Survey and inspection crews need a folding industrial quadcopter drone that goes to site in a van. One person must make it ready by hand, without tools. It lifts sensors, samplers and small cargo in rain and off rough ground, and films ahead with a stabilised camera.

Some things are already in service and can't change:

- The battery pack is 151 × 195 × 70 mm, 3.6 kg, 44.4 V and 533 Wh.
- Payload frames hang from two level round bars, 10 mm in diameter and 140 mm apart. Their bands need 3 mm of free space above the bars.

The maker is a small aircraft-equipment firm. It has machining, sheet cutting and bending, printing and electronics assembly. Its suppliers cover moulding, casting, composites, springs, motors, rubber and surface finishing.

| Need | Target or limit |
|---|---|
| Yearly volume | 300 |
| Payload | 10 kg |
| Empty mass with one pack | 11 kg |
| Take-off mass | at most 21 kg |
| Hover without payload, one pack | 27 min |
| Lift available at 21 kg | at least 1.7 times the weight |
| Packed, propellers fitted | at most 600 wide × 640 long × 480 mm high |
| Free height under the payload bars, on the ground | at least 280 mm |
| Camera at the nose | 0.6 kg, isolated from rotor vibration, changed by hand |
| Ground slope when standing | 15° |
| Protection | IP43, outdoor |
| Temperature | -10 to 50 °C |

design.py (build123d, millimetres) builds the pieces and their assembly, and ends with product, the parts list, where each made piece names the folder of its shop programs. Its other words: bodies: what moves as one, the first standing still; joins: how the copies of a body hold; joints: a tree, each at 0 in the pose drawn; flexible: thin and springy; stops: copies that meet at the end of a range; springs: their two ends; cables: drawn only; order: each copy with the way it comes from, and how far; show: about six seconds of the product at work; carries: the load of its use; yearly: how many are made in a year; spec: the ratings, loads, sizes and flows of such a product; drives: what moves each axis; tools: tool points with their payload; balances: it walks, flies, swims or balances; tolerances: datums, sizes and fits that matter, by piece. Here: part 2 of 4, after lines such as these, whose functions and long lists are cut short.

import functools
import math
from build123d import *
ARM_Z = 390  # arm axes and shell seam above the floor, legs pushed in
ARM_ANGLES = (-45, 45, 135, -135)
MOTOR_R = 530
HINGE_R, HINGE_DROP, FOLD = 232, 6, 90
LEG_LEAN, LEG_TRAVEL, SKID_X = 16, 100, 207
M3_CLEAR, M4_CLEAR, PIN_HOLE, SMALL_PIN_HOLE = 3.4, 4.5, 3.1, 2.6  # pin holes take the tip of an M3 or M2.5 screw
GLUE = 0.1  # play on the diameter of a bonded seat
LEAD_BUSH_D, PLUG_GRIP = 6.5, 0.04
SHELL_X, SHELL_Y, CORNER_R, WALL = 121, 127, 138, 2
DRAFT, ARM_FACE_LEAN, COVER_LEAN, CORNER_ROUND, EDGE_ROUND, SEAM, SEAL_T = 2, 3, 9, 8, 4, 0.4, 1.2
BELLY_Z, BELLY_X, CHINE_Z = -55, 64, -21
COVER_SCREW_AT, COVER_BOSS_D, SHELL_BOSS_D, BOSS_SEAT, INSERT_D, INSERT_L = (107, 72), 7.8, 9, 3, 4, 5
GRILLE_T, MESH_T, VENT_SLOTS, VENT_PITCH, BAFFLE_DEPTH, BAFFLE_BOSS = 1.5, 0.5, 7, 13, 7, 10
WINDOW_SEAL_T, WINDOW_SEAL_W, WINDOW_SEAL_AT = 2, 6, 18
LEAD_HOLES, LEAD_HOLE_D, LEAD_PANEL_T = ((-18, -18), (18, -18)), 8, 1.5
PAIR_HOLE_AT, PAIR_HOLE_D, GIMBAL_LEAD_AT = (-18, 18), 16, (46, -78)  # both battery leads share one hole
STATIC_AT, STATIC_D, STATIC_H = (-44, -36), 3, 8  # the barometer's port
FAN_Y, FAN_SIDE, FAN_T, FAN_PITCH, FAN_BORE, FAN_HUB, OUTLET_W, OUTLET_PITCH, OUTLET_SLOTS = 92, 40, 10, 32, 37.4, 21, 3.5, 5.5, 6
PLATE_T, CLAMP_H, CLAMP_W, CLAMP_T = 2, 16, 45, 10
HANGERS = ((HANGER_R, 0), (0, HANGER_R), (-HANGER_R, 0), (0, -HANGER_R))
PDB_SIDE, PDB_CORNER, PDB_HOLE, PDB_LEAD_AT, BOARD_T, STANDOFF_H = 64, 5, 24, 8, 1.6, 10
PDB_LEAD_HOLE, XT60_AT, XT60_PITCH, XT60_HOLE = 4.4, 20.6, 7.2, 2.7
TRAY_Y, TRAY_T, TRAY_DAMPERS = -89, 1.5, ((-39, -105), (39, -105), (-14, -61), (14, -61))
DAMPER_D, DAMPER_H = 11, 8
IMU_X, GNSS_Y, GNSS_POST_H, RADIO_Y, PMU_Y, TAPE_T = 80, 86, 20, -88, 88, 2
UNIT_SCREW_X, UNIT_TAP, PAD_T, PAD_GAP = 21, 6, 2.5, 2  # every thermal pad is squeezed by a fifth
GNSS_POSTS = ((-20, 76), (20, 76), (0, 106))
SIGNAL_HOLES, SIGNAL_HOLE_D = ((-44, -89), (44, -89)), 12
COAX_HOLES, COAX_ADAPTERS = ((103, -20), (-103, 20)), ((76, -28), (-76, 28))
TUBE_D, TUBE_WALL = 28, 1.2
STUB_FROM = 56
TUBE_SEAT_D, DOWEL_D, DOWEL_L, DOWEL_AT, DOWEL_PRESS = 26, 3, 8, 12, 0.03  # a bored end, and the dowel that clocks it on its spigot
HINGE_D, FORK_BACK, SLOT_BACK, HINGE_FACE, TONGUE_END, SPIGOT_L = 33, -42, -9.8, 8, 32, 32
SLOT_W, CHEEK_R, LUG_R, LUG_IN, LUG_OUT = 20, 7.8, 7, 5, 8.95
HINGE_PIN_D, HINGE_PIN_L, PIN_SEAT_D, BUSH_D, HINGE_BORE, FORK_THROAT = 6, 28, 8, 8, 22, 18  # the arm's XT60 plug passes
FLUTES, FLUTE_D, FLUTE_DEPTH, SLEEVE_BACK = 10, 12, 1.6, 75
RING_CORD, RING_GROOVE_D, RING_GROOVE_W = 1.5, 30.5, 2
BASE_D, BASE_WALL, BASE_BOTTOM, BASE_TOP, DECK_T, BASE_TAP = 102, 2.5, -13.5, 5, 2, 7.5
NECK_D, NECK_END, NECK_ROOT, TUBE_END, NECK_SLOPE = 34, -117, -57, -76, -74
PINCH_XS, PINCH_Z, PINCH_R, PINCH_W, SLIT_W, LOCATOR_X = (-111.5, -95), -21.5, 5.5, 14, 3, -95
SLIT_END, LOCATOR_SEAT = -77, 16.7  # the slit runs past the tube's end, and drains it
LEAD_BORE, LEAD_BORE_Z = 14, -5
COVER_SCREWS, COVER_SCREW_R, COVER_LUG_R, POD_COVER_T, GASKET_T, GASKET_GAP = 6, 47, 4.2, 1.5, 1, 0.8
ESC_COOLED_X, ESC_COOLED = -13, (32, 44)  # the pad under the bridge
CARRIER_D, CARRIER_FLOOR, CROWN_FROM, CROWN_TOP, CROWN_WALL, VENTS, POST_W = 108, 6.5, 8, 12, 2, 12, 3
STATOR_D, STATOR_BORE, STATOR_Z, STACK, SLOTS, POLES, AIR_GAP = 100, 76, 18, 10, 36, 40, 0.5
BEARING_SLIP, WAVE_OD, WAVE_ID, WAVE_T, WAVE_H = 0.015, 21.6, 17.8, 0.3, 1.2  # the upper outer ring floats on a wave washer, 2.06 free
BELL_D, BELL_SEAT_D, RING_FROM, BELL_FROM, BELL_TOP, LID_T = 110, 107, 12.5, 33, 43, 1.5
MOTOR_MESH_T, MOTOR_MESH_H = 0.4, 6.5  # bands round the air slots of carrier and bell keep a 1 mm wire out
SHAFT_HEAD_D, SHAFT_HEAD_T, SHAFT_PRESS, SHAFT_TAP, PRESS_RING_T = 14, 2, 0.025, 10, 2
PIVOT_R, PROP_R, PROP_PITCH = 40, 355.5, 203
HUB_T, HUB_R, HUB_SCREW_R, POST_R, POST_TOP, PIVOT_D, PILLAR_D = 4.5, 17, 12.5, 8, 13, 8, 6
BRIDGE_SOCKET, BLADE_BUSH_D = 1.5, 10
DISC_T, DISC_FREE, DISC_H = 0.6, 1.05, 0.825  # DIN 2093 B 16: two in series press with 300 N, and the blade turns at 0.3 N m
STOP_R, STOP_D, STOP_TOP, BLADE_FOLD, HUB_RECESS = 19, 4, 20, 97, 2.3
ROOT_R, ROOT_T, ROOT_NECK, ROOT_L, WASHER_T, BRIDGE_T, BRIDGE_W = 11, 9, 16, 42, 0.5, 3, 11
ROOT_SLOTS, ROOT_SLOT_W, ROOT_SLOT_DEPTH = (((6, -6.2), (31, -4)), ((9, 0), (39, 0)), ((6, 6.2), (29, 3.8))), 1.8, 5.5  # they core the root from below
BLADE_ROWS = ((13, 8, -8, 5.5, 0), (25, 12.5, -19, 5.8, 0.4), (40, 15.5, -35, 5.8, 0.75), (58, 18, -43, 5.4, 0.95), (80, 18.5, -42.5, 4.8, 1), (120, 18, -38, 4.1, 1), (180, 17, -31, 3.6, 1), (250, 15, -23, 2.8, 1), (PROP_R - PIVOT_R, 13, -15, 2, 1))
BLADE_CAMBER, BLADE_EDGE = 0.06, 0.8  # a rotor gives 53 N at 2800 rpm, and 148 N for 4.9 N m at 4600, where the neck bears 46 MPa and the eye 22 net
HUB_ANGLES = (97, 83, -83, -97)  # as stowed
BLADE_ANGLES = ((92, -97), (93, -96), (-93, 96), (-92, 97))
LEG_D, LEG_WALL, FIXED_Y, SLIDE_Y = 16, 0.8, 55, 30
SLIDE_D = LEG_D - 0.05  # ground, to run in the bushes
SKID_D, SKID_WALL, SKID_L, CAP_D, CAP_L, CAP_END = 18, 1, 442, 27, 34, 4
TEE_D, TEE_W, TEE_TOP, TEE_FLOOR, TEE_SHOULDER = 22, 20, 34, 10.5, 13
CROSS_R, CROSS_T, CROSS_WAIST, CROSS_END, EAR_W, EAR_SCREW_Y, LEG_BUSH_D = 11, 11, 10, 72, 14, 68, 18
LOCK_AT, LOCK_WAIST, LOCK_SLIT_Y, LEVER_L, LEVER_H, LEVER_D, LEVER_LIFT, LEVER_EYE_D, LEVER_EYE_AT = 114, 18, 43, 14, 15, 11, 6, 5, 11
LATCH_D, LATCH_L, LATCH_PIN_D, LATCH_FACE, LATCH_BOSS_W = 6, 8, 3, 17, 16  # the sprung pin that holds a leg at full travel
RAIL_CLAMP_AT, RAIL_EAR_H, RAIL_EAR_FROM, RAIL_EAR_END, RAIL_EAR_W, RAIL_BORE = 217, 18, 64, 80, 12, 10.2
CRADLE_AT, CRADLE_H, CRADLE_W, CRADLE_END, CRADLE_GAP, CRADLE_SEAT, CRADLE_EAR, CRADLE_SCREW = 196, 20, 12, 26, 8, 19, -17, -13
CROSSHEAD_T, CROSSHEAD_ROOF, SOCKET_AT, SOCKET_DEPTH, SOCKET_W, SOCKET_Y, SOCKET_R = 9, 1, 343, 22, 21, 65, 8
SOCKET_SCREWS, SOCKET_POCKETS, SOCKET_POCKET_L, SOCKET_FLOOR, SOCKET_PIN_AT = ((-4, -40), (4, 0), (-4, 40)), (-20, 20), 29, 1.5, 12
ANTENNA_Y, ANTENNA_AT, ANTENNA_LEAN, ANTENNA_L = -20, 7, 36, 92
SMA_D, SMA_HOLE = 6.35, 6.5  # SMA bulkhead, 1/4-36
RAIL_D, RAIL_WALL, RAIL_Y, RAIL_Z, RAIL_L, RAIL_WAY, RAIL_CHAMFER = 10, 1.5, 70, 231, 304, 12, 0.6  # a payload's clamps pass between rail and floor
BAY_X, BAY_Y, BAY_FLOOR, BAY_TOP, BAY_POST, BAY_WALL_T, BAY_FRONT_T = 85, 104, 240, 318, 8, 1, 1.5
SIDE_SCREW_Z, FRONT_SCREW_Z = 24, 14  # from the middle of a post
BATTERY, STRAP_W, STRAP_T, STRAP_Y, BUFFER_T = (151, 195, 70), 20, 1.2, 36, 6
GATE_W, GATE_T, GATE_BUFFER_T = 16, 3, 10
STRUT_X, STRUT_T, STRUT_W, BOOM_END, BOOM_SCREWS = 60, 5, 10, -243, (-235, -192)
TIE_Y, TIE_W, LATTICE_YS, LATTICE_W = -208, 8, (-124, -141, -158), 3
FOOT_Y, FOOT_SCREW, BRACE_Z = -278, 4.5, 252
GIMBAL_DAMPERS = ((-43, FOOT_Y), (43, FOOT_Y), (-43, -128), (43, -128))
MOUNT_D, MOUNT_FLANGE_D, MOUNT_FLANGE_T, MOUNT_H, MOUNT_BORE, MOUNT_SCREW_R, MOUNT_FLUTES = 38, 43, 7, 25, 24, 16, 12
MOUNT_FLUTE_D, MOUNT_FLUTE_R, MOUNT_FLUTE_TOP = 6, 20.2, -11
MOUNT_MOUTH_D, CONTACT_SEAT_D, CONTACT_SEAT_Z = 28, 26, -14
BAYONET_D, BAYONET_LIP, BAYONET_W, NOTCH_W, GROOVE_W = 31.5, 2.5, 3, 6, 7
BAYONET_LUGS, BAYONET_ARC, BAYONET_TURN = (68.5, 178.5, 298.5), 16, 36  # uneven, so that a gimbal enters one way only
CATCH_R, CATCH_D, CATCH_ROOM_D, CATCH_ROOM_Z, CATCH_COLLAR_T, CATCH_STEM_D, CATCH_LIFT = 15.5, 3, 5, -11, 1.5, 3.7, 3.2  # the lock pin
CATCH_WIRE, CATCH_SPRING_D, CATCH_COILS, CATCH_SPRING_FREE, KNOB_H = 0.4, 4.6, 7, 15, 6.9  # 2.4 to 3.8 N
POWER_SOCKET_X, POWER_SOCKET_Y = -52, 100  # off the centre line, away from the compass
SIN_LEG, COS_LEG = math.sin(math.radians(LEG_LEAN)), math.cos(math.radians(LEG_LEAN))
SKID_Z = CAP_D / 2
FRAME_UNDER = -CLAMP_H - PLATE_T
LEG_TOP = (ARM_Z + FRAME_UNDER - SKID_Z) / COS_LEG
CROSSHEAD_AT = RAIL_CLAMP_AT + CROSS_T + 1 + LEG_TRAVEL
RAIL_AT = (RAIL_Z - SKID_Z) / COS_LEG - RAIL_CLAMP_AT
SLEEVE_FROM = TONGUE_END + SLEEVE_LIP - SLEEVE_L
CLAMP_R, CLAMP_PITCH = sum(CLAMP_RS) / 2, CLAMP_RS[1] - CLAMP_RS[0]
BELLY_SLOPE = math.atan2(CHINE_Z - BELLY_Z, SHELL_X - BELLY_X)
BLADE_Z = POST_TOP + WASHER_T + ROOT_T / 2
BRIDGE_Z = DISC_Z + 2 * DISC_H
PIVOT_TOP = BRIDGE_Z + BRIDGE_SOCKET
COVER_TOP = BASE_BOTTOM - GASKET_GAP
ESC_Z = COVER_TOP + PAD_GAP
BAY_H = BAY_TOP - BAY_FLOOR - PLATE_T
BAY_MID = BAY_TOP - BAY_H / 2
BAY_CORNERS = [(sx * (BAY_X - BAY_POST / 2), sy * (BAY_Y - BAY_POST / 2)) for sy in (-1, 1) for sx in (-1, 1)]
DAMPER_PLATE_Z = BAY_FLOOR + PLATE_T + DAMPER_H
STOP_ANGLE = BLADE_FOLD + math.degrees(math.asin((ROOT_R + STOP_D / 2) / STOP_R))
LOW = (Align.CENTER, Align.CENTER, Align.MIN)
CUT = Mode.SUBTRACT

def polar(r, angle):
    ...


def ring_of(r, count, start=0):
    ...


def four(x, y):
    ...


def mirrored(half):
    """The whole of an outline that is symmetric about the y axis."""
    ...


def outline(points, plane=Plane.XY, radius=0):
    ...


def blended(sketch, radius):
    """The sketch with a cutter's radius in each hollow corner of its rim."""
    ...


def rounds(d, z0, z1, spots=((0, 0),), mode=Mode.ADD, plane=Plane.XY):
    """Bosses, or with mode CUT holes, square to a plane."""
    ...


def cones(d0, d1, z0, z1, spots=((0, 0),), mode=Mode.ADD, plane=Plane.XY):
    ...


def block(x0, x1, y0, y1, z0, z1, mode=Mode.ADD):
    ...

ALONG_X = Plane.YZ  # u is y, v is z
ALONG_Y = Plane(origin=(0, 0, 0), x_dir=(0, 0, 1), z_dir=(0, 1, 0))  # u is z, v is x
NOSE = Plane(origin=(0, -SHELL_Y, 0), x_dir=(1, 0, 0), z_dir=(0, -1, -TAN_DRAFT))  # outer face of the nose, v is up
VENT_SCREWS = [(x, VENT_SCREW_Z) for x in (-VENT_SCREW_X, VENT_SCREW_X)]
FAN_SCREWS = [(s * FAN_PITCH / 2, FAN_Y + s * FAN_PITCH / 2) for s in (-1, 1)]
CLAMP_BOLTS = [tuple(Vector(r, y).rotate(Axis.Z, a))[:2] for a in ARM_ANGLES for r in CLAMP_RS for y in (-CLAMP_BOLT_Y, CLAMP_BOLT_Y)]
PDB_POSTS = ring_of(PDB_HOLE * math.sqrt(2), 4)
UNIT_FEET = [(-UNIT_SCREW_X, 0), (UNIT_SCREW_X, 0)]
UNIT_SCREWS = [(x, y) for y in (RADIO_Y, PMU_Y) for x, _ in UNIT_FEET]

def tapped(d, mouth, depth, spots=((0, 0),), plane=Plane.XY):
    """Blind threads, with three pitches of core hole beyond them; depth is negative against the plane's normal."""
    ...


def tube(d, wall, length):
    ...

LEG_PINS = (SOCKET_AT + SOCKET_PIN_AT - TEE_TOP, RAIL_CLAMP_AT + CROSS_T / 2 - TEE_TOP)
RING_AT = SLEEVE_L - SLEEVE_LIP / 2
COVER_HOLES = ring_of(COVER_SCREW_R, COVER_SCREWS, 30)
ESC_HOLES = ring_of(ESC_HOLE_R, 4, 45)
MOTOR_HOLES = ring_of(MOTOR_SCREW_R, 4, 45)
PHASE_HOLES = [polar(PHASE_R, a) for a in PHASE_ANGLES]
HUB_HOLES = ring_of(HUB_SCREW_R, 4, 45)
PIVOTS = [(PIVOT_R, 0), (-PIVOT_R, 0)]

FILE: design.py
def make_propeller_hub():
    stop_x, stop_y = polar(STOP_R, STOP_ANGLE)
    with BuildPart() as hub:
        with BuildSketch() as stops:
            with Locations((PIVOT_R + stop_x, 0), (-PIVOT_R - stop_x, 0)):
                SlotCenterToCenter(2 * stop_y, STOP_D, rotation=90)
        extrude(amount=STOP_TOP)
        with BuildSketch() as posts:
            add(stops.sketch)
            with Locations(*PIVOTS):
                Circle(POST_R)
            with Locations((PIVOT_R + stop_x / 2, 0), (-PIVOT_R - stop_x / 2, 0)):
                Rectangle(-stop_x, 2 * POST_R)
            fillet(posts.vertices().filter_by(lambda v: abs(abs(v.Y) - POST_R) < 0.01 and abs(v.X) < PIVOT_R - 1), 2.6)
        extrude(amount=POST_TOP)
        with BuildSketch() as foot:
            add(posts.sketch)
            Circle(HUB_R)
            Rectangle(2 * PIVOT_R, 2 * POST_R)
            add(blended(foot.sketch, 2.6), mode=Mode.REPLACE)
        extrude(amount=HUB_T)
        rounds(PIVOT_D - 0.1, 0, PIVOT_TOP, PIVOTS)
        rounds(PILLAR_D, 0, BRIDGE_Z)
        rounds(SHAFT_HEAD_D, 0, HUB_RECESS, mode=CUT)
        cones(SHAFT_HEAD_D + 0.8, SHAFT_HEAD_D, 0, 0.4, mode=CUT)
        rounds(M3_CLEAR, 0, HUB_T, HUB_HOLES, CUT)
        tapped(4, PIVOT_TOP, -12, PIVOTS)
        tapped(3, BRIDGE_Z, -7)
    return hub.part


def bridge_blank():
    with BuildPart() as bridge:
        with BuildSketch() as shape:
            Rectangle(2 * PIVOT_R, BRIDGE_W)
            with Locations(*PIVOTS):
                Circle(POST_R + 0.5)
            add(blended(shape.sketch, 6), mode=Mode.REPLACE)
            with Locations(*PIVOTS):
                Circle(M4_CLEAR / 2, mode=CUT)
            Circle(M3_CLEAR / 2, mode=CUT)
            with Locations((PIVOT_R / 2 - 1, 0), (1 - PIVOT_R / 2, 0)):
                SlotOverall(24, 5, mode=CUT)
        extrude(amount=BRIDGE_T)
    return bridge.part


def make_hub_bridge():  # its sockets take the tops of both pivots, and tie them against the blades' pull of 2.3 kN
    with BuildPart() as bridge:
        add(bridge_blank())
        rounds(PIVOT_D, 0, BRIDGE_SOCKET, PIVOTS, CUT)
    return bridge.part


def blade_row(x):
    """The row at span x, on curves that pass through the given rows and never overshoot them."""
    rates = [[(v - u) / (b[0] - a[0]) for u, v in zip(a, b)] for a, b in zip(BLADE_ROWS, BLADE_ROWS[1:])]
    slopes = [rates[0], *([2 * p * q / (p + q) if p * q > 0 else 0 for p, q in zip(a, b)] for a, b in zip(rates, rates[1:])), rates[-1]]
    k = max(i for i, row in enumerate(BLADE_ROWS[:-1]) if row[0] <= x)
    h = BLADE_ROWS[k + 1][0] - BLADE_ROWS[k][0]
    t = (x - BLADE_ROWS[k][0]) / h
    return [(1 + 2 * t) * (1 - t) ** 2 * a + t * (1 - t) ** 2 * h * p + t * t * (3 - 2 * t) * b + t * t * (t - 1) * h * q for a, b, p, q in zip(BLADE_ROWS[k], BLADE_ROWS[k + 1], slopes[k], slopes[k + 1])]


BLADE_SECTIONS = [blade_row(BLADE_ROWS[0][0] + (BLADE_ROWS[-1][0] - BLADE_ROWS[0][0]) * i / 22) for i in range(23)]


def blade_point(row, along, side):
    """A point of a blade section: along from 0 at the leading to 1 at the trailing edge; side +1 on top, -1 below, 0 on the camber line."""
    x, lead, trail, thick, share = row
    slope = share * PROP_PITCH / (2 * math.pi * (x + PIVOT_R))
    y = lead + (trail - lead) * along
    half = 5 * (thick - 0.3 * BLADE_EDGE) * (0.2969 * along**0.5 - 0.126 * along - 0.3516 * along**2 + 0.2843 * along**3 - 0.1036 * along**4) + BLADE_EDGE / 2 * along
    camber = share * BLADE_CAMBER * (lead - trail) * (4 * along * (1 - along) - 0.8)
    return Vector(x, y, slope * y + camber + side * half - 0.3)


def make_blade_bush():
    return make_ring(PIVOT_D + 0.1, BLADE_BUSH_D, ROOT_T)


def root_slots():  # along the pull, so that the ribs between them keep their depth
    with BuildPart() as slots:
        with BuildSketch(Plane.XY.offset(-ROOT_T / 2)):
            for start, end in ROOT_SLOTS:
                SlotCenterPoint((Vector(start) + Vector(end)) / 2, end, ROOT_SLOT_W)
        extrude(amount=ROOT_SLOT_DEPTH, taper=1)
    return slots.part


@functools.cache
def make_blade_ccw():
    stations = [(1 - math.cos(math.pi * i / 7)) / 2 for i in range(8)]
    sections = []
    for row in BLADE_SECTIONS:
        points = [blade_point(row, s, 1) for s in stations[::-1]] + [blade_point(row, s, -1) for s in stations[1:]]
        sections.append(Wire([Edge.make_spline(points), Edge.make_line(points[-1], points[0])]))
    with BuildPart() as root:
        with BuildSketch():
            with BuildLine():
                ThreePointArc((0, ROOT_R), (-ROOT_R, 0), (0, -ROOT_R))
                FilletPolyline((0, -ROOT_R), (ROOT_NECK, -ROOT_R), (ROOT_L, -3), (ROOT_L, 2), (ROOT_NECK, ROOT_R), (0, ROOT_R), radius=2)
            make_face()
        extrude(amount=ROOT_T / 2, dir=(0, 0, 1))
        draft([f for f in root.faces() if abs(f.normal_at().Z) < 0.1], Plane.XY, 1.5)
        mirror(about=Plane.XY)
    with BuildPart() as blade:
        add(Solid.make_loft(sections))
        add(root.part)
        rounds(BLADE_BUSH_D, -ROOT_T, ROOT_T, mode=CUT)  # moulded round its bush
        add(root_slots(), mode=CUT)
    return blade.part


def make_blade_cw():
    with BuildPart() as blade:
        add(mirror(make_blade_ccw(), Plane.XZ, mode=Mode.PRIVATE))
    return blade.part


# ================================================================ landing gear
FIXED_TUBES, SLIDE_TUBES = [(0, -FIXED_Y), (0, FIXED_Y)], [(0, -SLIDE_Y), (0, SLIDE_Y)]
FIXED_L = SOCKET_AT + SOCKET_DEPTH - TEE_TOP
SLIDE_L = CROSSHEAD_AT + CROSSHEAD_T - CROSSHEAD_ROOF - TEE_FLOOR
RAIL_PIN_X = SKID_X - (RAIL_CLAMP_AT + RAIL_AT) * SIN_LEG
RAIL_PINS = [RAIL_L / 2 - RAIL_PIN_X, RAIL_L / 2 + RAIL_PIN_X]


def make_fixed_tube():
    with BuildPart() as leg:
        add(tube(LEG_D, LEG_WALL, FIXED_L))
        rounds(SMALL_PIN_HOLE, 0, LEG_D, [(0, z) for z in LEG_PINS], CUT, ALONG_X)
    return leg.part


def make_slide_tube():
    with BuildPart() as leg:
        add(tube(SLIDE_D, LEG_WALL - (LEG_D - SLIDE_D) / 2, SLIDE_L))
        rounds(M3_CLEAR, 0, LEG_D, [(0, LOCK_AT + CROSS_T / 2 + LEG_TRAVEL - TEE_FLOOR)], CUT, ALONG_X)  # the latch drops in at full travel
    return leg.part


def make_skid():
    return tube(SKID_D, SKID_WALL, SKID_L)


def make_bay_rail():  # pinned at both ends, it keeps the legs from spreading
    with BuildPart() as rail:
        add(tube(RAIL_D, RAIL_WALL, RAIL_L))
        chamfer(rail.edges().filter_by(GeomType.CIRCLE).group_by(SortBy.RADIUS)[-1], RAIL_CHAMFER)
        rounds(M3_CLEAR, -RAIL_D, 0, [(z, 0) for z in RAIL_PINS], CUT, ALONG_Y)
    return rail.part


def cross_plan(waist, end, ear, boss=0):
    with BuildSketch() as plan:
        with Locations((0, (FIXED_Y + SLIDE_Y) / 2), (0, -(FIXED_Y + SLIDE_Y) / 2)):
            SlotCenterToCenter(FIXED_Y - SLIDE_Y, 2 * CROSS_R, rotation=90)
        Rectangle(waist, 2 * SLIDE_Y)
        with Locations((0, (end + FIXED_Y) / 2), (0, -(end + FIXED_Y) / 2)):
            RectangleRounded(ear, end - FIXED_Y, 1.5)
        if boss:  # takes the leg latch
            with Locations((boss / 2, SLIDE_Y)):
                RectangleRounded(boss, LATCH_BOSS_W, 1.5)
    return blended(plan.sketch, 3.2)


def pinch_clamp(waist, slide_bore, boss=0):
    """A cross clamp whose slit ears grip the two fixed tubes."""
    with BuildPart() as clamp:
        extrude(cross_plan(waist, CROSS_END, EAR_W, boss), CROSS_T, dir=(0, 0, 1))
        rounds(LEG_D, 0, CROSS_T, FIXED_TUBES, CUT)
        rounds(slide_bore, 0, CROSS_T, SLIDE_TUBES, CUT)
        cones(LEG_D, LEG_D + 0.8, CROSS_T - 0.4, CROSS_T, FIXED_TUBES, CUT)
        cones(slide_bore, slide_bore + 0.8, CROSS_T - 0.4, CROSS_T, SLIDE_TUBES, CUT)
        block(-SLIT_W / 2, SLIT_W / 2, FIXED_Y, CROSS_END, 0, CROSS_T, CUT)
        block(-SLIT_W / 2, SLIT_W / 2, -CROSS_END, -FIXED_Y, 0, CROSS_T, CUT)
        screws = [(y, CROSS_T / 2) for y in (-EAR_SCREW_Y, EAR_SCREW_Y)]
        rounds(M3_CLEAR, 0, CROSS_R, screws, CUT, ALONG_X)
        rounds(3, -CROSS_R, 0, screws, CUT, ALONG_X)
        rounds(6, EAR_W / 2 - 0.5, CROSS_R, screws, CUT, ALONG_X)
    return clamp.part


def make_foot_clamp():
    return pinch_clamp(CROSS_WAIST, LEG_BUSH_D)


def make_lock_clamp():  # slit past both sliding tubes; 1 N m on the lever draws the halves onto them, and the leg holds 400 N
    with BuildPart() as clamp:
        add(pinch_clamp(LOCK_WAIST, LEG_D, LATCH_FACE))
        with BuildSketch():
            SlotCenterToCenter(2 * LOCK_SLIT_Y, SLIT_W, rotation=90)
        extrude(amount=CROSS_T, mode=CUT)
        rounds(M4_CLEAR, 0, CROSS_R, [(0, CROSS_T / 2)], CUT, ALONG_X)
        rounds(4, -CROSS_R, 0, [(0, CROSS_T / 2)], CUT, ALONG_X)
        rounds(LATCH_D, 0, LATCH_FACE, [(SLIDE_Y, CROSS_T / 2)], CUT, ALONG_X)
    return clamp.part


def make_rail_clamp():
    with BuildPart() as clamp:
        extrude(cross_plan(CROSS_WAIST, RAIL_EAR_END, RAIL_EAR_W), RAIL_EAR_H, dir=(0, 0, 1))
        block(-CROSS_R, CROSS_R, -RAIL_EAR_FROM, RAIL_EAR_FROM, CROSS_T, RAIL_EAR_H, CUT)
        rounds(LEG_D + GLUE, 0, RAIL_EAR_H, FIXED_TUBES, CUT)
        rounds(LEG_BUSH_D, 0, CROSS_T, SLIDE_TUBES, CUT)
        cones(LEG_BUSH_D, LEG_BUSH_D + 0.8, CROSS_T - 0.4, CROSS_T, SLIDE_TUBES, CUT)
        level = Plane(origin=(0, 0, RAIL_AT), x_dir=(0, 1, 0), z_dir=(COS_LEG, 0, -SIN_LEG))
        rounds(RAIL_BORE, -20, 20, [(-RAIL_Y, 0), (RAIL_Y, 0)], CUT, level)
        rounds(3, RAIL_Y, RAIL_EAR_END, [(RAIL_AT, 0)], CUT, ALONG_Y)
        rounds(3, -RAIL_EAR_END, -RAIL_Y, [(RAIL_AT, 0)], CUT, ALONG_Y)
        rounds(2.5, 0, CROSS_R, [(y, CROSS_T / 2) for _, y in FIXED_TUBES], CUT, ALONG_X)  # screws that set its height
    return clamp.part


def make_accessory_cradle():  # on the left leg only
    with BuildPart() as cradle:
        with BuildSketch() as plan:
            Circle(CROSS_R - 0.5)
            with Locations(((CRADLE_END + CRADLE_EAR) / 2, 0)):
                RectangleRounded(CRADLE_END - CRADLE_EAR, CRADLE_W, 1.5)
            add(blended(plan.sketch, 3.2), mode=Mode.REPLACE)
            Circle(LEG_D / 2, mode=CUT)
            Rectangle(-CRADLE_EAR, SLIT_W, align=(Align.MAX, Align.CENTER), mode=CUT)
        extrude(amount=CRADLE_H)
        with BuildSketch(Plane.XZ):
            with Locations((CRADLE_END, CRADLE_H / 2)):
                SlotCenterToCenter(2 * (CRADLE_END - CRADLE_SEAT), CRADLE_GAP)
        extrude(amount=CRADLE_W, both=True, mode=CUT)
        screw = [(CRADLE_H / 2, CRADLE_SCREW)]
        rounds(M3_CLEAR, 0, CROSS_R, screw, CUT, ALONG_Y)
        rounds(3, -CROSS_R, 0, screw, CUT, ALONG_Y)
        rounds(6, CRADLE_W / 2 - 0.5, CROSS_R, screw, CUT, ALONG_Y)
    return cradle.part


def make_crosshead():  # ties the sliding tubes, shuts them against rain, and stops them on the rail clamp
    with BuildPart() as head:
        with BuildSketch() as plan:
            with Locations(*SLIDE_TUBES):
                Circle(SOCKET_W / 2)
            Rectangle(8, 2 * SLIDE_Y)
            add(blended(plan.sketch, 3.2), mode=Mode.REPLACE)
        extrude(amount=CROSSHEAD_T)
        rounds(LEG_D + GLUE, CROSSHEAD_ROOF, CROSSHEAD_T, SLIDE_TUBES, CUT)
    return head.part


SOCKET_TOP = Plane(origin=(0, 0, LEG_TOP - SOCKET_AT), x_dir=(COS_LEG, 0, -SIN_LEG), z_dir=(SIN_LEG, 0, COS_LEG))


def make_leg_socket():
    with BuildPart() as socket:
        with BuildSketch():
            RectangleRounded(SOCKET_W, 2 * SOCKET_Y, SOCKET_R)
        extrude(amount=LEG_TOP - SOCKET_AT + SOCKET_W)
        split(bisect_by=SOCKET_TOP, keep=Keep.BOTTOM)
        rounds(LEG_D + GLUE, 0, SOCKET_DEPTH, FIXED_TUBES, CUT)
        cones(LEG_D + 1, LEG_D + GLUE, 0, 0.45, FIXED_TUBES, CUT)
        with BuildSketch(Plane.XY.offset(SOCKET_FLOOR)):
            with Locations(*[(0, y) for y in SOCKET_POCKETS]):
                RectangleRounded(SOCKET_W - 4, SOCKET_POCKET_L, 5.2)
        extrude(amount=2 * SOCKET_W, mode=CUT)
        tapped(4, 0, -10, SOCKET_SCREWS, SOCKET_TOP)
        rounds(2.5, 0, SOCKET_W, [(y, SOCKET_PIN_AT) for _, y in FIXED_TUBES], CUT, ALONG_X)
        rounds(SMA_HOLE, 0, SOCKET_W, [(ANTENNA_Y, ANTENNA_AT)], CUT, ALONG_X)
    return socket.part


def make_skid_tee():
    with BuildPart() as tee:
        with BuildSketch(Plane.XZ):
            Circle(TEE_D / 2)
            Rectangle(TEE_W, TEE_SHOULDER, align=(Align.CENTER, Align.MIN))
        extrude(amount=TEE_W / 2, both=True)
        rounds(TEE_W, TEE_D / 2, TEE_TOP)
        rounds(SKID_D + GLUE, -TEE_W, TEE_W, mode=CUT, plane=ALONG_Y)
        rounds(LEG_D + GLUE, TEE_FLOOR, TEE_TOP, mode=CUT)
        cones(LEG_D + GLUE, LEG_D + 1, TEE_TOP - 0.45, TEE_TOP, mode=CUT)
    return tee.part


LEVER_EYES = [(s * LEVER_EYE_AT, (LEVER_LIFT + LEVER_H) / 2) for s in (-1, 1)]


def make_lock_lever():  # two wings, with an eye in each
    with BuildPart() as lever:
        with BuildSketch() as plan:
            Circle(LEVER_D / 2)
            SlotCenterToCenter(2 * LEVER_L, 5)
            add(blended(plan.sketch, 3.2), mode=Mode.REPLACE)
        extrude(amount=LEVER_H)
        block(LEVER_D / 2 + 1, 2 * LEVER_L, -LEVER_D, LEVER_D, 0, LEVER_LIFT, CUT)
        block(-2 * LEVER_L, -LEVER_D / 2 - 1, -LEVER_D, LEVER_D, 0, LEVER_LIFT, CUT)
        rounds(LEVER_EYE_D, -LEVER_D, LEVER_D, LEVER_EYES, CUT, Plane.XZ)
        rounds(4, 0, LEVER_H, mode=CUT)
    return lever.part


def make_skid_cap():
    r, bore = CAP_D / 2, SKID_D / 2 - 0.25
    with BuildPart() as cap:
        rim = [(0, 0), (r - 4, 0), (r - 1, 2), (r, 6), (r, 13), (r - 1, 14), (r - 1, 16), (r, 17), (r, 25), (r - 2, CAP_L - 2), (r - 3, CAP_L)]
        revolve(outline([*rim, (bore + 0.6, CAP_L), (bore, CAP_L - 1), (bore, CAP_END), (0, CAP_END)], Plane.XZ), Axis.Z)
    return cap.part


def make_bay_post():
    with BuildPart() as post:
        Box(BAY_POST, BAY_POST, BAY_H)
        tapped(3, BAY_H / 2, -8)
        tapped(3, -BAY_H / 2, 8)
        rounds(3, -BAY_POST, BAY_POST, [(0, -SIDE_SCREW_Z), (0, SIDE_SCREW_Z)], CUT, ALONG_X)
        rounds(3, -BAY_POST, BAY_POST, [(-FRONT_SCREW_Z, 0), (FRONT_SCREW_Z, 0)], CUT, ALONG_Y)
    return post.part


def make_bay_floor():
    with BuildPart() as floor:
        with BuildSketch():
            x, y = GIMBAL_DAMPERS[-1]
            add(outline(mirrored([(x - 22, -BAY_Y), (x - 7, y - 7), (x + 7, y - 7), (x + 22, -BAY_Y), (BAY_X, -BAY_Y), (BAY_X, BAY_Y)]), radius=3))
            with GridLocations(48, 2 * STRAP_Y, 3, 3):
                RectangleRounded(40, 46, 6, mode=CUT)
            with Locations(*four(BATTERY[0] / 2 + 1.5, STRAP_Y)):
                SlotOverall(STRAP_W + 5, 3, rotation=90, mode=CUT)
            with Locations(*BAY_CORNERS, *GIMBAL_DAMPERS[2:]):
                Circle(M3_CLEAR / 2, mode=CUT)
        extrude(amount=PLATE_T)
    return floor.part


BOOM_HOLES = [(s * STRUT_X, y) for s in (-1, 1) for y in BOOM_SCREWS]
POWER_SOCKET_EARS = [(-17, 0), (17, 0)]
POWER_SOCKET_HOLES = [(POWER_SOCKET_X + x, POWER_SOCKET_Y) for x, _ in POWER_SOCKET_EARS]


def make_bay_roof():  # runs forward as the two latticed booms of the outrigger, and their cross tie
    with BuildPart() as roof:
        with BuildSketch():
            x, elbow = BAY_X + BAY_WALL_T, -160
            add(outline(mirrored([(STRUT_X - 6, -75), (STRUT_X - 6, BOOM_END), (STRUT_X + 6, BOOM_END), (x, elbow), (x, BAY_Y + 2)]), radius=3))
            for s in (-1, 1):
                add(outline([(s * (STRUT_X + 3), -114), (s * (STRUT_X + 3), -182), (s * (x - 11), -182), (s * (x - 7), elbow), (s * (x - 7), -114)], radius=3), mode=CUT)
                with Locations(*[Pos(s * (STRUT_X + x - 4) / 2, y) * Rot(0, 0, s * 40 * (-1) ** i) for i, y in enumerate(LATTICE_YS)]):
                    Rectangle(26, LATTICE_W)
            with Locations((0, TIE_Y)):
                Rectangle(2 * STRUT_X, TIE_W)
            with Locations(*four(41, 36)):
                RectangleRounded(62, 50, 8, mode=CUT)
            with Locations((-45, 81), (45, 81)):
                RectangleRounded(44, 24, 8, mode=CUT)
            with Locations(*BAY_CORNERS, *BOOM_HOLES, *POWER_SOCKET_HOLES):
                Circle(M3_CLEAR / 2, mode=CUT)
            with Locations(*HANGERS):
                Circle(M4_CLEAR / 2, mode=CUT)
        extrude(amount=PLATE_T)
    return roof.part


def make_bay_side():  # in the flat: x fore and aft, y up from the middle of the posts
    with BuildPart() as side:
        with BuildSketch():
            low = RAIL_Z - BAY_MID
            add(outline(mirrored([(BAY_Y, low), (BAY_Y, BAY_H / 2)]), radius=2))
            with Locations(*four(BAY_Y - BAY_POST / 2, SIDE_SCREW_Z)):
                Circle(M3_CLEAR / 2, mode=CUT)
            with Locations((-RAIL_Y, low), (RAIL_Y, low)):  # open notches clear the rails
                Circle(RAIL_WAY / 2, mode=CUT)
            with GridLocations(58, 0, 3, 1):
                RectangleRounded(46, 46, 6, mode=CUT)
        extrude(amount=BAY_WALL_T)
    return side.part


def make_battery_buffer():
    with BuildPart() as buffer:
        with BuildSketch():
            RectangleRounded(100, 40, 5)
        extrude(amount=BUFFER_T)
    return buffer.part


GATE_HOLES = [(x, 0) for x, _ in BAY_CORNERS[2:]]


def make_battery_gate():  # shuts the rear of the bay, on two thumb screws
    with BuildPart() as gate:
        with BuildSketch():
            RectangleRounded(2 * BAY_X + 4, GATE_W, 4)
            with Locations(*GATE_HOLES):
                Circle(M3_CLEAR / 2, mode=CUT)
        extrude(amount=GATE_T)
    return gate.part


def make_gate_buffer():  # squeezed by a third
    with BuildPart() as buffer:
        with BuildSketch():
            RectangleRounded(BATTERY[0] - 15, GATE_W - 2, 3)
        extrude(amount=GATE_BUFFER_T)
    return buffer.part


def make_bay_front():
    with BuildPart() as front:
        with BuildSketch():
            RectangleRounded(2 * BAY_X, BAY_H, 2)
            with Locations(*four(BAY_X - BAY_POST / 2, FRONT_SCREW_Z), (-STRUT_X, BRACE_Z - BAY_MID), (STRUT_X, BRACE_Z - BAY_MID)):
                Circle(M3_CLEAR / 2, mode=CUT)
        extrude(amount=BAY_FRONT_T)
    return front.part


STRUT_FOOT_Z, BRACE_Y = BAY_FLOOR + PLATE_T, -BAY_Y - BAY_FRONT_T


def strut_plan():  # in the flat: x is the aircraft's y, y its height
    w, top, foot = STRUT_W, BAY_TOP, STRUT_FOOT_Z
    chord = BOOM_SCREWS[1] + w / 2
    rim = [(FOOT_Y - w + 1, foot), (FOOT_Y + w - 1, foot), (FOOT_Y + w - 1, foot + 14), (BOOM_END + 10, top - 14), (chord - 6, top - 14), (BRACE_Y - 14, BRACE_Z - 4), (BRACE_Y, BRACE_Z - 4), (BRACE_Y, BRACE_Z + 4), (BRACE_Y - 12, BRACE_Z + 4), (chord + 2, top - 9), (chord, top), (BOOM_END + 3, top), (FOOT_Y - w + 1, foot + 10)]
    return outline(rim, radius=1)


def make_outrigger_strut():
    top, foot = BAY_TOP, STRUT_FOOT_Z
    with BuildPart() as strut:
        extrude(strut_plan(), STRUT_T / 2, both=True)
        tapped(3, top, -7, [(0, y) for y in BOOM_SCREWS], ALONG_Y)
        tapped(3, foot, 7, [(0, FOOT_Y - FOOT_SCREW), (0, FOOT_Y + FOOT_SCREW)], ALONG_Y)
        tapped(3, BRACE_Y, -8, [(BRACE_Z, 0)], ALONG_X)
    return strut.part


def make_damper_foot():  # origin under the damper, x toward the strut
    reach = STRUT_X - GIMBAL_DAMPERS[1][0]
    with BuildPart() as foot:
        with BuildSketch():
            add(outline([(-7, -5), (reach + 3.5, -9), (reach + 3.5, 9), (-7, 5)], radius=3))
            with Locations((0, 0), (reach, -FOOT_SCREW), (reach, FOOT_SCREW)):
                Circle(M3_CLEAR / 2, mode=CUT)
        extrude(amount=PLATE_T)
    return foot.part


MOUNT_HOLES = ring_of(MOUNT_SCREW_R, 4, 45)

def make_damper_plate():
    x, back = GIMBAL_DAMPERS[-1]
    with BuildPart() as plate:
        with BuildSketch():
            half = [(14, FOOT_Y - 22), (24, FOOT_Y - 10), (x + 7, FOOT_Y - 6), (x + 7, FOOT_Y + 6), (28, FOOT_Y + 20), (28, back - 24), (x + 7, back - 6), (x + 7, back + 6), (x - 7, back + 6), (16, back - 8)]
            add(outline(mirrored(half), radius=4))
            with Locations((0, FOOT_Y)):
                Circle(7, mode=CUT)
            with Locations((0, FOOT_Y + CATCH_R)):
                Circle(CATCH_D / 2 + 0.1, mode=CUT)
            with Locations(*GIMBAL_DAMPERS, *[(u, v + FOOT_Y) for u, v in MOUNT_HOLES]):
                Circle(M3_CLEAR / 2, mode=CUT)
        extrude(amount=PLATE_T)
    return plate.part


def mount_profile():
    r, f = MOUNT_D / 2, MOUNT_FLANGE_D / 2
    return [(r - 2.5, -MOUNT_H), (r - 1, 1.5 - MOUNT_H), (r, MOUNT_FLUTE_TOP), (r, -MOUNT_FLANGE_T), (f, -MOUNT_FLANGE_T), (f, 0)]


BAYONET_Z = BAYONET_LIP - MOUNT_H


def mount_bore():
    mouth, seat, r, roof = MOUNT_MOUTH_D / 2, CONTACT_SEAT_D / 2, MOUNT_BORE / 2, BAYONET_Z + BAYONET_W
    return [(mouth + 0.5, -MOUNT_H), (mouth, 0.5 - MOUNT_H), (mouth, roof), (seat, roof), (seat, CONTACT_SEAT_Z), (r, CONTACT_SEAT_Z), (r, 0)]


def bayonet_slots(z, width, start, arc):
    with BuildSketch(Plane.XY.offset(z)) as slots:
        for angle in BAYONET_LUGS:
            with BuildLine(mode=Mode.PRIVATE) as way:
                CenterArc((0, 0), (BAYONET_D - width) / 2, angle + start, arc)
            SlotArc(way.wire(), width)
    return slots.sketch


def make_gimbal_socket():
    with BuildPart() as socket:
        revolve(outline([*mount_profile(), *mount_bore()[::-1]], Plane.XZ), Axis.Z)
        rounds(MOUNT_FLUTE_D, -MOUNT_H, MOUNT_FLUTE_TOP, ring_of(MOUNT_FLUTE_R, MOUNT_FLUTES, 180 / MOUNT_FLUTES), CUT)
        extrude(bayonet_slots(-MOUNT_H, NOTCH_W, 0, BAYONET_ARC), BAYONET_LIP + BAYONET_W, dir=(0, 0, 1), mode=CUT)
        extrude(bayonet_slots(BAYONET_Z, GROOVE_W, BAYONET_ARC, BAYONET_TURN), BAYONET_W, dir=(0, 0, 1), mode=CUT)
        rounds(CATCH_ROOM_D, CATCH_ROOM_Z, 0, [(0, CATCH_R)], CUT)
        rounds(CATCH_D, BAYONET_Z, 0, [(0, CATCH_R)], CUT)
        tapped(3, 0, -7, MOUNT_HOLES)
    return socket.part


CATCH_TIP, CATCH_SEAT, KNOB_Z = BAYONET_Z + 0.2, CATCH_ROOM_Z + CATCH_COLLAR_T, PLATE_T + 0.5
CATCH_TOP = KNOB_Z + KNOB_H


def catch_profile():
    """As (radius, z), from the tip: nose, collar, the spring's stem, whose shoulder stops under the plate, and M3 for the knob."""
    nose, collar, stem, r = CATCH_D / 2 - 0.05, CATCH_ROOM_D / 2 - 0.05, CATCH_STEM_D / 2, CATCH_D / 2
    return [(nose - 0.3, CATCH_TIP), (nose, CATCH_TIP + 0.3), (nose, CATCH_ROOM_Z), (collar, CATCH_ROOM_Z), (collar, CATCH_SEAT), (stem, CATCH_SEAT), (stem, -CATCH_LIFT), (r, -CATCH_LIFT), (r, CATCH_TOP - 0.4), (r - 0.4, CATCH_TOP)]


def make_gimbal_lock_pin():  # the entering lug lifts it, and it drops behind that lug at the end of the turn; the knob draws it
    with BuildPart() as pin:
        revolve(outline([(0, CATCH_TIP), *catch_profile(), (0, CATCH_TOP)], Plane.XZ), Axis.Z)
    return pin.part


def make_gimbal_lock_spring():
    return make_ring(CATCH_SPRING_D - 2 * CATCH_WIRE, CATCH_SPRING_D, -CATCH_SEAT)


# ================================================================ bought parts
def key_socket(across, top, depth):
    with BuildSketch(Plane.XY.offset(top)) as key:
        RegularPolygon(across / 2, 6, major_radius=False)
    extrude(key.sketch, -depth, mode=CUT)


@functools.cache
def make_button_screw(d, length):  # ISO 7380
    head, high = 1.9 * d, 0.55 * d
    with BuildPart() as screw:
        with BuildSketch(Plane.XZ):
            with BuildLine():
                Polyline((0.38 * d, high), (0, high), (0, -length), (d / 2, -length), (d / 2, 0), (head / 2, 0), (head / 2, 0.08 * d))
                RadiusArc((head / 2, 0.08 * d), (0.38 * d, high), -1.1 * d)
            make_face()
        revolve(axis=Axis.Z)
        key_socket(0.62 * d, high, 0.35 * d)
    return screw.part


@functools.cache
def make_cap_screw(d, length):  # ISO 4762
    with BuildPart() as screw:
        rounds(1.5 * d + 1, 0, d)
        chamfer(screw.edges().sort_by(Axis.Z)[-1], 0.1 * d)
        rounds(d, -length, 0)
        key_socket(0.5 * d + 1, d, 0.55 * d)
    return screw.part


def make_tapping_screw():  # 2.9 x 13
    with BuildPart() as screw:
        revolve(outline([(0, -13), (0.3, -13), (1.45, -10.7), (1.45, 0), (2.75, 0), (2.75, 1.4), (1.8, 2.4), (0, 2.4)], Plane.XZ), Axis.Z)
    return screw.part


def hexagon(across, z0, z1):
    with BuildSketch(Plane.XY.offset(z0)) as flats:
        RegularPolygon(across / 2, 6, major_radius=False)
    extrude(flats.sketch, z1 - z0)


def make_lock_nut():  # ISO 10511 M3
    with BuildPart() as nut:
        hexagon(5.5, 0, 2.4)
        cones(5.2, 4.4, 2.4, 4)
        rounds(3, 0, 4, mode=CUT)
    return nut.part


def make_knurled_nut():  # DIN 466 M3
    with BuildPart() as nut:
        rounds(6, 0, KNOB_H)
        rounds(12, KNOB_H - 3, KNOB_H)
        rounds(3, 0, KNOB_H, mode=CUT)
    return nut.part


THUMB_SCREW_L = 10


def make_thumb_screw():  # DIN 464 M3
    with BuildPart() as screw:
        rounds(3, -THUMB_SCREW_L, 0)
        rounds(6, 0, 5)
        rounds(12, 5, 7.5)
        with Locations((0, 0, 7.5)), PolarLocations(6, 34):
            Box(0.6, 0.6, 5, rotation=(0, 0, 45), mode=CUT)
    return screw.part


def make_leg_latch():  # drawn as packed: the sliding tube holds the sprung pin back
    with BuildPart() as latch:
        rounds(LATCH_D, -LATCH_L, 0)
        hexagon(8, 0, 3)
        rounds(LATCH_PIN_D, LEG_D / 2 - LATCH_FACE, 6)
        rounds(10, 6, 14)
    return latch.part


def make_disc_spring():
    bore, rim = PIVOT_D / 2 + 0.1, POST_R
    with BuildPart() as disc:
        revolve(outline([(rim, 0), (rim, DISC_T), (bore, DISC_FREE), (bore, DISC_FREE - DISC_T)], Plane.XZ), Axis.Z)
    return disc.part


def make_wave_washer():  # three waves, at its working height
    rise = (WAVE_H - WAVE_T) / 2
    rims = [Edge.make_spline([(*polar(d / 2, a), rise + rise * math.cos(math.radians(3 * a))) for a in range(0, 360, 10)], periodic=True) for d in (WAVE_ID, WAVE_OD)]
    with BuildPart() as washer:
        extrude(Face.make_surface_from_curves(*rims), WAVE_T, dir=(0, 0, 1))
    return washer.part


def make_standoff(length):
    with BuildPart() as post:
        hexagon(5.5, 0, length)
        rounds(3, 0, length, mode=CUT)
    return post.part


def make_ring(bore, outside, width):  # washers and bearing rings
    with BuildPart() as ring:
        rounds(outside, 0, width)
        rounds(bore, 0, width, mode=CUT)
    return ring.part


def make_insert():
    with BuildPart() as insert:
        rounds(INSERT_D, -INSERT_L, 0)
        rounds(3, -INSERT_L, 0, mode=CUT)
    return insert.part


def make_dowel(d, length):  # ISO 2338
    with BuildPart() as pin:
        rounds(d, 0, length)
        chamfer(pin.edges().filter_by(GeomType.CIRCLE), d / 10)
    return pin.part


def make_flanged_bush(bore, length, flange):
    with BuildPart() as bush:
        rounds(bore + 2, 1 - length, 0)
        chamfer(bush.edges().sort_by(Axis.Z)[0], 0.4)
        rounds(flange, 0, 1)
        rounds(bore, -length, 1, mode=CUT)
    return bush.part


def make_grommet(hole, bore, panel, outside, lip):
    with BuildPart() as grommet:
        rounds(outside, 0, lip)
        rounds(outside, -panel - lip, -panel)
        fillet(grommet.edges().filter_by(GeomType.CIRCLE), 0.4 * lip)
        rounds(hole, -panel, 0)
        rounds(bore, -panel - lip, lip, mode=CUT)
    return grommet.part


def make_coax_bush():
    with BuildPart() as bush:
        rounds(LEAD_BUSH_D - GLUE, -3.5, 0)
        rounds(9, 0, 1)
        rounds(5, -3.5, 1, mode=CUT)
    return bush.part


ADAPTER_STUD, ADAPTER_H = 11, 7


def make_coax_adapter():  # the radio's SMA lead screws on below the plate, the antenna's MMCX plug snaps in above it
    with BuildPart() as adapter:
        rounds(SMA_D, -ADAPTER_STUD, 0)
        hexagon(8, 0, 2)
        rounds(4, 2, ADAPTER_H)
    return adapter.part


def make_static_port():
    with BuildPart() as port:
        rounds(14, 0, 1.5)
        rounds(STATIC_D, 0, STATIC_H)
        rounds(1.5, 0, STATIC_H, mode=CUT)
    return port.part


def make_fan():
    with BuildPart() as fan:
        with BuildSketch():
            RectangleRounded(FAN_SIDE, FAN_SIDE, 3)
            Circle(FAN_BORE / 2, mode=CUT)
            with GridLocations(FAN_PITCH, FAN_PITCH, 2, 2):
                Circle(1.75, mode=CUT)
        extrude(amount=FAN_T)
        rounds(FAN_HUB, 0, FAN_T - 0.5)
        with PolarLocations((FAN_HUB + FAN_BORE) / 4, 3):
            Box((FAN_BORE - FAN_HUB) / 2 + 1, 3, 2, align=LOW)
        with Locations((0, 0, 6)), PolarLocations(FAN_HUB / 2 + 3, 7):
            Box(8, 8, 0.8, rotation=(40, 0, 0))
    return fan.part


def make_window_seal():  # stuck round the leg socket along the slope of the shell
    slope = Plane(Pos(0, 0, WINDOW_SEAL_AT) * Rot(0, LEG_LEAN - math.degrees(BELLY_SLOPE), 0))
    with BuildPart() as seal:
        with BuildSketch():
            RectangleRounded(SOCKET_W + 2 * WINDOW_SEAL_T, 2 * (SOCKET_Y + WINDOW_SEAL_T), SOCKET_R + WINDOW_SEAL_T)
            RectangleRounded(SOCKET_W, 2 * SOCKET_Y, SOCKET_R, mode=CUT)
        extrude(amount=2 * WINDOW_SEAL_AT)
        split(bisect_by=slope, keep=Keep.TOP)
        split(bisect_by=slope.offset(WINDOW_SEAL_W), keep=Keep.BOTTOM)
    return seal.part


def make_sleeve_ring():
    with BuildPart() as ring:
        Torus((TUBE_D + RING_CORD) / 2 - 0.1, RING_CORD / 2)
    return ring.part


DAMPER_STUD, DAMPER_TAP = 8, 5


def make_damper():
    with BuildPart() as damper:
        rounds(DAMPER_D, 0, DAMPER_H)
        fillet(damper.edges().filter_by(GeomType.CIRCLE), 1.5)
        rounds(3, DAMPER_H, DAMPER_H + DAMPER_STUD)
        rounds(3, 0, DAMPER_TAP, mode=CUT)
    return damper.part


def make_case(length, width, height, radius=3):
    with BuildPart() as case:
        Box(length, width, height, align=LOW)
        fillet(case.edges().filter_by(Axis.Z), radius)
        if height > 5:
            chamfer(case.edges().group_by(Axis.Z)[-1], 1)
    return case.part


FC, IMU, RADIO, PMU, GNSS = (64, 42, 20), (26, 34, 20), (68, 48, 21), (51, 34, 14), (61, 13)


def make_screwed_unit(length, width, height):  # stands on two tapped feet, with a thermal pad between them
    with BuildPart() as unit:
        with Locations((0, 0, PAD_GAP)):
            add(make_case(length, width, height))
        rounds(7, 0, PAD_GAP, UNIT_FEET)
        rounds(3, 0, UNIT_TAP, UNIT_FEET, CUT)
    return unit.part


def make_satellite_receiver():
    with BuildPart() as receiver:
        rounds(GNSS[0], 0, GNSS[1])
        fillet(receiver.edges().sort_by(Axis.Z)[-1], 6)
    return receiver.part


def make_battery():
    with BuildPart() as battery:
        Box(*BATTERY, align=LOW)
        fillet(battery.edges(), 5)
    return battery.part


BATTERY_Y = BUFFER_T - BAY_Y + BATTERY[1] / 2
BATTERY_BACK = BATTERY_Y + BATTERY[1] / 2


def make_battery_strap():  # round the battery and the floor of the bay
    high = BATTERY[2] + PLATE_T
    with BuildPart() as strap:
        with BuildSketch(Plane.XZ):
            for grow, mode in ((STRAP_T, Mode.ADD), (0, CUT)):
                x = BATTERY[0] / 2 + grow
                with BuildSketch(mode=mode) as side:
                    Polygon(*mirrored([(x, -grow), (x, high + grow)]), align=None)
                    fillet(side.vertices().group_by(Axis.Y)[-1], 5 + grow)
        extrude(amount=STRAP_W / 2, both=True)
    return strap.part


def make_gimbal_plug():  # XT30 pair
    with BuildPart() as plug:
        Box(10, 5.5, 20)
        fillet(plug.edges().filter_by(Axis.Z), 2)
    return plug.part


def make_power_socket():
    with BuildPart() as socket:
        Box(26, 20, 11, align=LOW)
        block(-21, 21, -4, 4, 0, 4)
        block(-11, 11, 0, 10, 1.5, 9.5, CUT)
        rounds(3, 0, 4, POWER_SOCKET_EARS, CUT)
    return socket.part


def make_power_plug():
    with BuildPart() as plug:
        block(-11 - PLUG_GRIP, 11 + PLUG_GRIP, 0, 10, 1.5, 9.5)
        block(-13, 13, 10, 28, 0.5, 11)
    return plug.part


def make_spare_plug(male):  # single pole, for the second battery; plus is a pin and minus a socket, so they can't be crossed
    with BuildPart() as plug:
        rounds(13, -32, -6)
        cones(13, 8, -6, 0)
        rounds(10 if male else 7, -32, -20, mode=CUT)
        if male:
            rounds(7, -29, -20)
    return plug.part


ARM_PLUG_H = 8.2


def make_arm_socket():  # XT60
    with BuildPart() as socket:
        block(-9, 4, -7.8, 7.8, 0, ARM_PLUG_H)
        pins = [(XT60_AT - PDB_SIDE / 2, s * XT60_PITCH / 2) for s in (-1, 1)]
        rounds(XT60_HOLE - 0.3, -3, ARM_PLUG_H / 2, pins)
        rounds(XT60_HOLE - 0.3, XT60_AT - PDB_SIDE / 2, -9, [(y, ARM_PLUG_H / 2 - 1.5) for _, y in pins], plane=ALONG_X)
        block(-3, 4, -6.8, 6.8, 1, ARM_PLUG_H - 1, CUT)
    return socket.part


def make_arm_plug():  # XT60
    with BuildPart() as plug:
        block(-3, 4, -6.8 - PLUG_GRIP, 6.8 + PLUG_GRIP, 1, ARM_PLUG_H - 1)
        block(4, 12, -7.8, 7.8, 0, ARM_PLUG_H)
    return plug.part


def make_gimbal_contacts():  # five on each of two circles: the bayonet's turn is half their pitch, so none wipes over another's pad
    with BuildPart() as contacts:
        rounds(MOUNT_BORE - GLUE, CONTACT_SEAT_Z, 0)
        rounds(CONTACT_SEAT_D - 0.5, CONTACT_SEAT_Z - 3, CONTACT_SEAT_Z)
        rounds(1.5, CONTACT_SEAT_Z - 6, CONTACT_SEAT_Z - 3, [*ring_of(9.5, 5, 90), *ring_of(6, 5, -90)])
    return contacts.part


ANTENNA_KNEE = 16


def make_antenna():  # the stud points to -x, and the lead leaves through it; the blade hangs from the knuckle
    with BuildPart() as antenna:
        rounds(SMA_D, -7, 0, plane=ALONG_X)
        rounds(10, 0, ANTENNA_KNEE, plane=ALONG_X)
        with BuildSketch(Plane.XZ):
            with Locations(Pos(ANTENNA_KNEE, 0) * Rot(0, 0, ANTENNA_LEAN - LEG_LEAN) * Pos(0, 7 - (ANTENNA_L + 7) / 2)):
                RectangleRounded(17, ANTENNA_L + 7, 3)
        extrude(amount=5.5, both=True)
    return antenna.part


def make_antenna_nut():
    with BuildPart() as nut:
        hexagon(8, 0, 2)
        rounds(SMA_D, 0, 2, mode=CUT)
    return nut.part


# ================================================================ where the copies lie
def up(z):
    return Pos(0, 0, z)


def each(frames, *spots):
    return [frame * spot for frame in frames for spot in spots]


def on(points, z, turn=Rot()):
    return [Pos(x, y, z) * turn for x, y in points]


FLIP, TO_X, TO_BACK_X, TO_Y, TO_BACK_Y = Rot(180, 0, 0), Rot(0, 90, 0), Rot(0, -90, 0), Rot(-90, 0, 0), Rot(90, 0, 0)
BODY = up(ARM_Z)
ROOTS = [BODY * Rot(0, 0, angle) for angle in ARM_ANGLES]
FORKS = each(ROOTS, Pos(HINGE_R, 0, 0))
ARMS = each(FORKS, up(-HINGE_DROP) * Rot(0, FOLD, 0) * up(HINGE_DROP))
SLEEVES = each(ARMS, Pos(SLEEVE_FROM + SLEEVE_BACK, 0, 0) * TO_X)
PODS = each(ARMS, Pos(MOTOR_R - HINGE_R, 0, 0))
ROTORS = [pod * Rot(0, 0, angle) for pod, angle in zip(PODS, HUB_ANGLES)]
HUBS = each(ROTORS, up(BELL_TOP))
BLADES = [[hub * Rot(0, 0, 180 * i) * Pos(PIVOT_R, 0, BLADE_Z) * Rot(0, 0, fold) for i, fold in enumerate(folds)] for hub, folds in zip(HUBS, BLADE_ANGLES)]
LEGS = [Rot(0, 0, angle) * Pos(SKID_X, 0, SKID_Z) * Rot(0, -LEG_LEAN, 0) for angle in (0, 180)]
SOCKETS = each(LEGS, up(SOCKET_AT))
CRADLES = each(LEGS[1:], *on(FIXED_TUBES, CRADLE_AT))
LOCKS = each(LEGS, up(LOCK_AT + CROSS_T / 2) * TO_X)
ANTENNAS = each(SOCKETS, Pos(SOCKET_W / 2, ANTENNA_Y, ANTENNA_AT))
VENT = BODY * NOSE.location
DECK, UNDER = BODY * up(-CLAMP_H), BODY * up(FRAME_UNDER)
POWER_BOARD = DECK * up(STANDOFF_H) * Rot(0, 0, 45)
ARM_SOCKETS = [root * Pos(PDB_SIDE / 2, 0, STANDOFF_H - CLAMP_H + BOARD_T) for root in ROOTS]
TRAY_TOP, BRACKET_TOP = DAMPER_H + TRAY_T, GNSS_POST_H + TRAY_T
STRUTS = [Pos(x, 0, 0) * Plane.YZ.location for x in (-STRUT_X, STRUT_X)]
FEET = [Pos(*GIMBAL_DAMPERS[0], BAY_FLOOR) * Rot(0, 0, 180), Pos(*GIMBAL_DAMPERS[1], BAY_FLOOR)]
MOUNT = Pos(0, FOOT_Y, DAMPER_PLATE_Z)
CATCH = MOUNT * Pos(0, CATCH_R, 0)
GATE = Pos(0, BAY_Y, BAY_MID - FRONT_SCREW_Z) * TO_Y
BELLY = BODY * up(BELLY_Z + WALL)
UNITS = [UNDER * Pos(0, y, 0) * FLIP for y in (RADIO_Y, PMU_Y)]
POWER_SOCKET = Pos(POWER_SOCKET_X, POWER_SOCKET_Y, BAY_TOP + PLATE_T)
SPARE_PLUGS = [Pos(-108, -100, 315) * Rot(0, 22, 0), Pos(102, -100, 322) * Rot(0, -18, 0)]
STUB_PLUG_AT, DOWEL_Z = CLAMP_R + 6, 0.2 - TUBE_D / 2
GIMBAL_PLUG = Pos(STRUT_X - 9, -269, 283) * Rot(-28, 0, 0)

PLACES = {
    # centre frame and shell
    "Lower plate": [UNDER],
    "Upper plate": [BODY * up(CLAMP_H)],
    "Root clamp": each(ROOTS, Pos(CLAMP_R, 0, 0)),
    "Upper root screw": each([BODY], *on(CLAMP_BOLTS, CLAMP_H + PLATE_T)),
    "Lower root screw": each([UNDER], *on(CLAMP_BOLTS, 0, FLIP)),
    "Stub screw": each(ROOTS, Pos(CLAMP_R, -CLAMP_W / 2, 0) * TO_BACK_Y),
    "Top cover": [BODY],
    "Lower shell": [BODY],
    "Cover insert": each([BODY], *on(four(*COVER_SCREW_AT), SEAM, FLIP)),
    "Cover screw": each([BODY], *on(four(*COVER_SCREW_AT), -BOSS_SEAT, FLIP)),
    "Side seal": [BODY * up(-SEAM) * Rot(0, 0, angle) for angle in (0, 180)],
    "End seal": [BODY * up(-SEAM) * Rot(0, 0, angle) for angle in (0, 180)],
    "Arm grommet": each(ROOTS, Pos(CORNER_R - 0.5, 0, 0) * TO_X),
    "Lead grommet": each([BELLY], *on([*LEAD_HOLES, GIMBAL_LEAD_AT], 0)),
    "Pair grommet": each([BELLY], *on([PAIR_HOLE_AT], 0)),
    "Signal grommet": each([DECK], *on(SIGNAL_HOLES, 0)),
    "Static port": each([BELLY], *on([STATIC_AT], 0)),
    "Outlet mesh": [BELLY],
    "Fan": [BELLY * Pos(0, FAN_Y, MESH_T)],
    "Fan screw": each([BELLY], *on(FAN_SCREWS, -WALL, FLIP)),
    "Fan nut": each([BELLY], *on(FAN_SCREWS, MESH_T + FAN_T)),
    "Vent grille": [VENT * up(-WALL - GRILLE_T)],
    "Vent mesh": [VENT * up(-WALL - GRILLE_T - MESH_T)],
    "Vent baffle": [VENT * up(-WALL - GRILLE_T - MESH_T)],
    "Vent screw": each([VENT], *on(VENT_SCREWS, 0)),
    # power and avionics
    "Power board": [POWER_BOARD],
    "Board standoff": each([DECK], *on(PDB_POSTS, 0)),
    "Standoff screw": each([UNDER], *on([*PDB_POSTS, *GNSS_POSTS], 0, FLIP)),
    "Power board screw": each([DECK], *on(PDB_POSTS, STANDOFF_H + BOARD_T)),
    "Arm socket": ARM_SOCKETS,
    "Arm plug": ARM_SOCKETS,
    "Tray damper": each([DECK], *on(TRAY_DAMPERS, 0)),
    "Tray damper screw": each([UNDER], *on(TRAY_DAMPERS, 0, FLIP)),
    "Avionics tray": [DECK * up(DAMPER_H)],
    "Tray nut": each([DECK], *on(TRAY_DAMPERS, TRAY_TOP)),
    "Flight controller": [DECK * Pos(0, TRAY_Y, TRAY_TOP)],
    "Inertial unit": each([DECK], *on([(-IMU_X, 0), (IMU_X, 0)], 0)),
    "Receiver standoff": each([DECK], *on(GNSS_POSTS, 0)),
    "Receiver bracket": [DECK * up(GNSS_POST_H)],
    "Bracket screw": each([DECK], *on(GNSS_POSTS, BRACKET_TOP)),
    "Satellite receiver": [DECK * Pos(0, GNSS_Y, BRACKET_TOP + TAPE_T)],
    "Mounting tape": [DECK * Pos(0, GNSS_Y, BRACKET_TOP)],
    "Unit thermal pad": UNITS,
    "Radio unit": UNITS[:1],
    "Power module": UNITS[1:],
    "Unit screw": each([DECK], *on(UNIT_SCREWS, 0)),
    "Antenna": ANTENNAS,
    "Coax bush": each([DECK], *on(COAX_HOLES, 0)),
    "Coax adapter": each([DECK], *on(COAX_ADAPTERS, 0)),
    "Adapter nut": each([UNDER], *on(COAX_ADAPTERS, 0, FLIP)),
    "Antenna nut": each(ANTENNAS, Pos(-2, 0, 0) * TO_BACK_X),
    # arms
    "Arm stub": each(ROOTS, Pos(STUB_FROM, 0, 0) * TO_X),
    "Lead plug": each(ROOTS, Pos(STUB_PLUG_AT, 0, 0) * TO_X),
    "Hinge fork": FORKS,
    "Stub dowel": each(FORKS, Pos(FORK_BACK - DOWEL_AT, 0, DOWEL_Z)),
    "Hinge pin": each(FORKS, Pos(0, HINGE_PIN_L / 2, -HINGE_DROP) * TO_BACK_Y),
    "Hinge tongue": ARMS,
    "Hinge bush": each(ARMS, Pos(0, LUG_OUT, -HINGE_DROP) * TO_Y, Pos(0, -LUG_OUT, -HINGE_DROP) * TO_BACK_Y),
    "Arm tube": each(ARMS, Pos(TONGUE_END, 0, 0) * TO_X),
    "Arm dowel": each(ARMS, Pos(TONGUE_END + DOWEL_AT, 0, DOWEL_Z)),
    "Lock sleeve": SLEEVES,
    "Sleeve O-ring": each(SLEEVES, up(RING_AT)),
    # motor pods
    "Motor base": PODS,
    "Pod plug": each(PODS, Pos(TUBE_END, 0, LEAD_BORE_Z) * FLIP * TO_X),
    "Neck screw": each(PODS, *[Pos(x, PINCH_W / 2, PINCH_Z) * TO_Y for x in PINCH_XS]),
    "Locating screw": each(PODS, Pos(LOCATOR_X, 0, LOCATOR_SEAT)),
    "Lamp window": each(PODS, up(BASE_BOTTOM + 0.05)),
    "Speed controller": each(PODS, up(ESC_Z)),
    "Controller screw": each(PODS, *on(ESC_HOLES, ESC_Z, FLIP)),
    "Thermal pad": each(PODS, Pos(ESC_COOLED_X, 0, ESC_Z) * FLIP),
    "Pod gasket": each(PODS, up(COVER_TOP)),
    "Pod cover": each(PODS, up(COVER_TOP - POD_COVER_T)),
    "Pod cover screw": each(PODS, *on(COVER_HOLES, COVER_TOP - POD_COVER_T, FLIP)),
    "Stator carrier": PODS,
    "Motor inlet mesh": each(PODS, up(CROWN_TOP - MOTOR_MESH_H)),
    "Phase grommet": each(PODS, *on(PHASE_HOLES, BASE_TOP)),
    "Motor screw": each(PODS, *on(MOTOR_HOLES, BASE_TOP - DECK_T, FLIP)),
    "Stator core": each(PODS, up(STATOR_Z)),
    "Stator winding": each(PODS, up(STATOR_Z)),
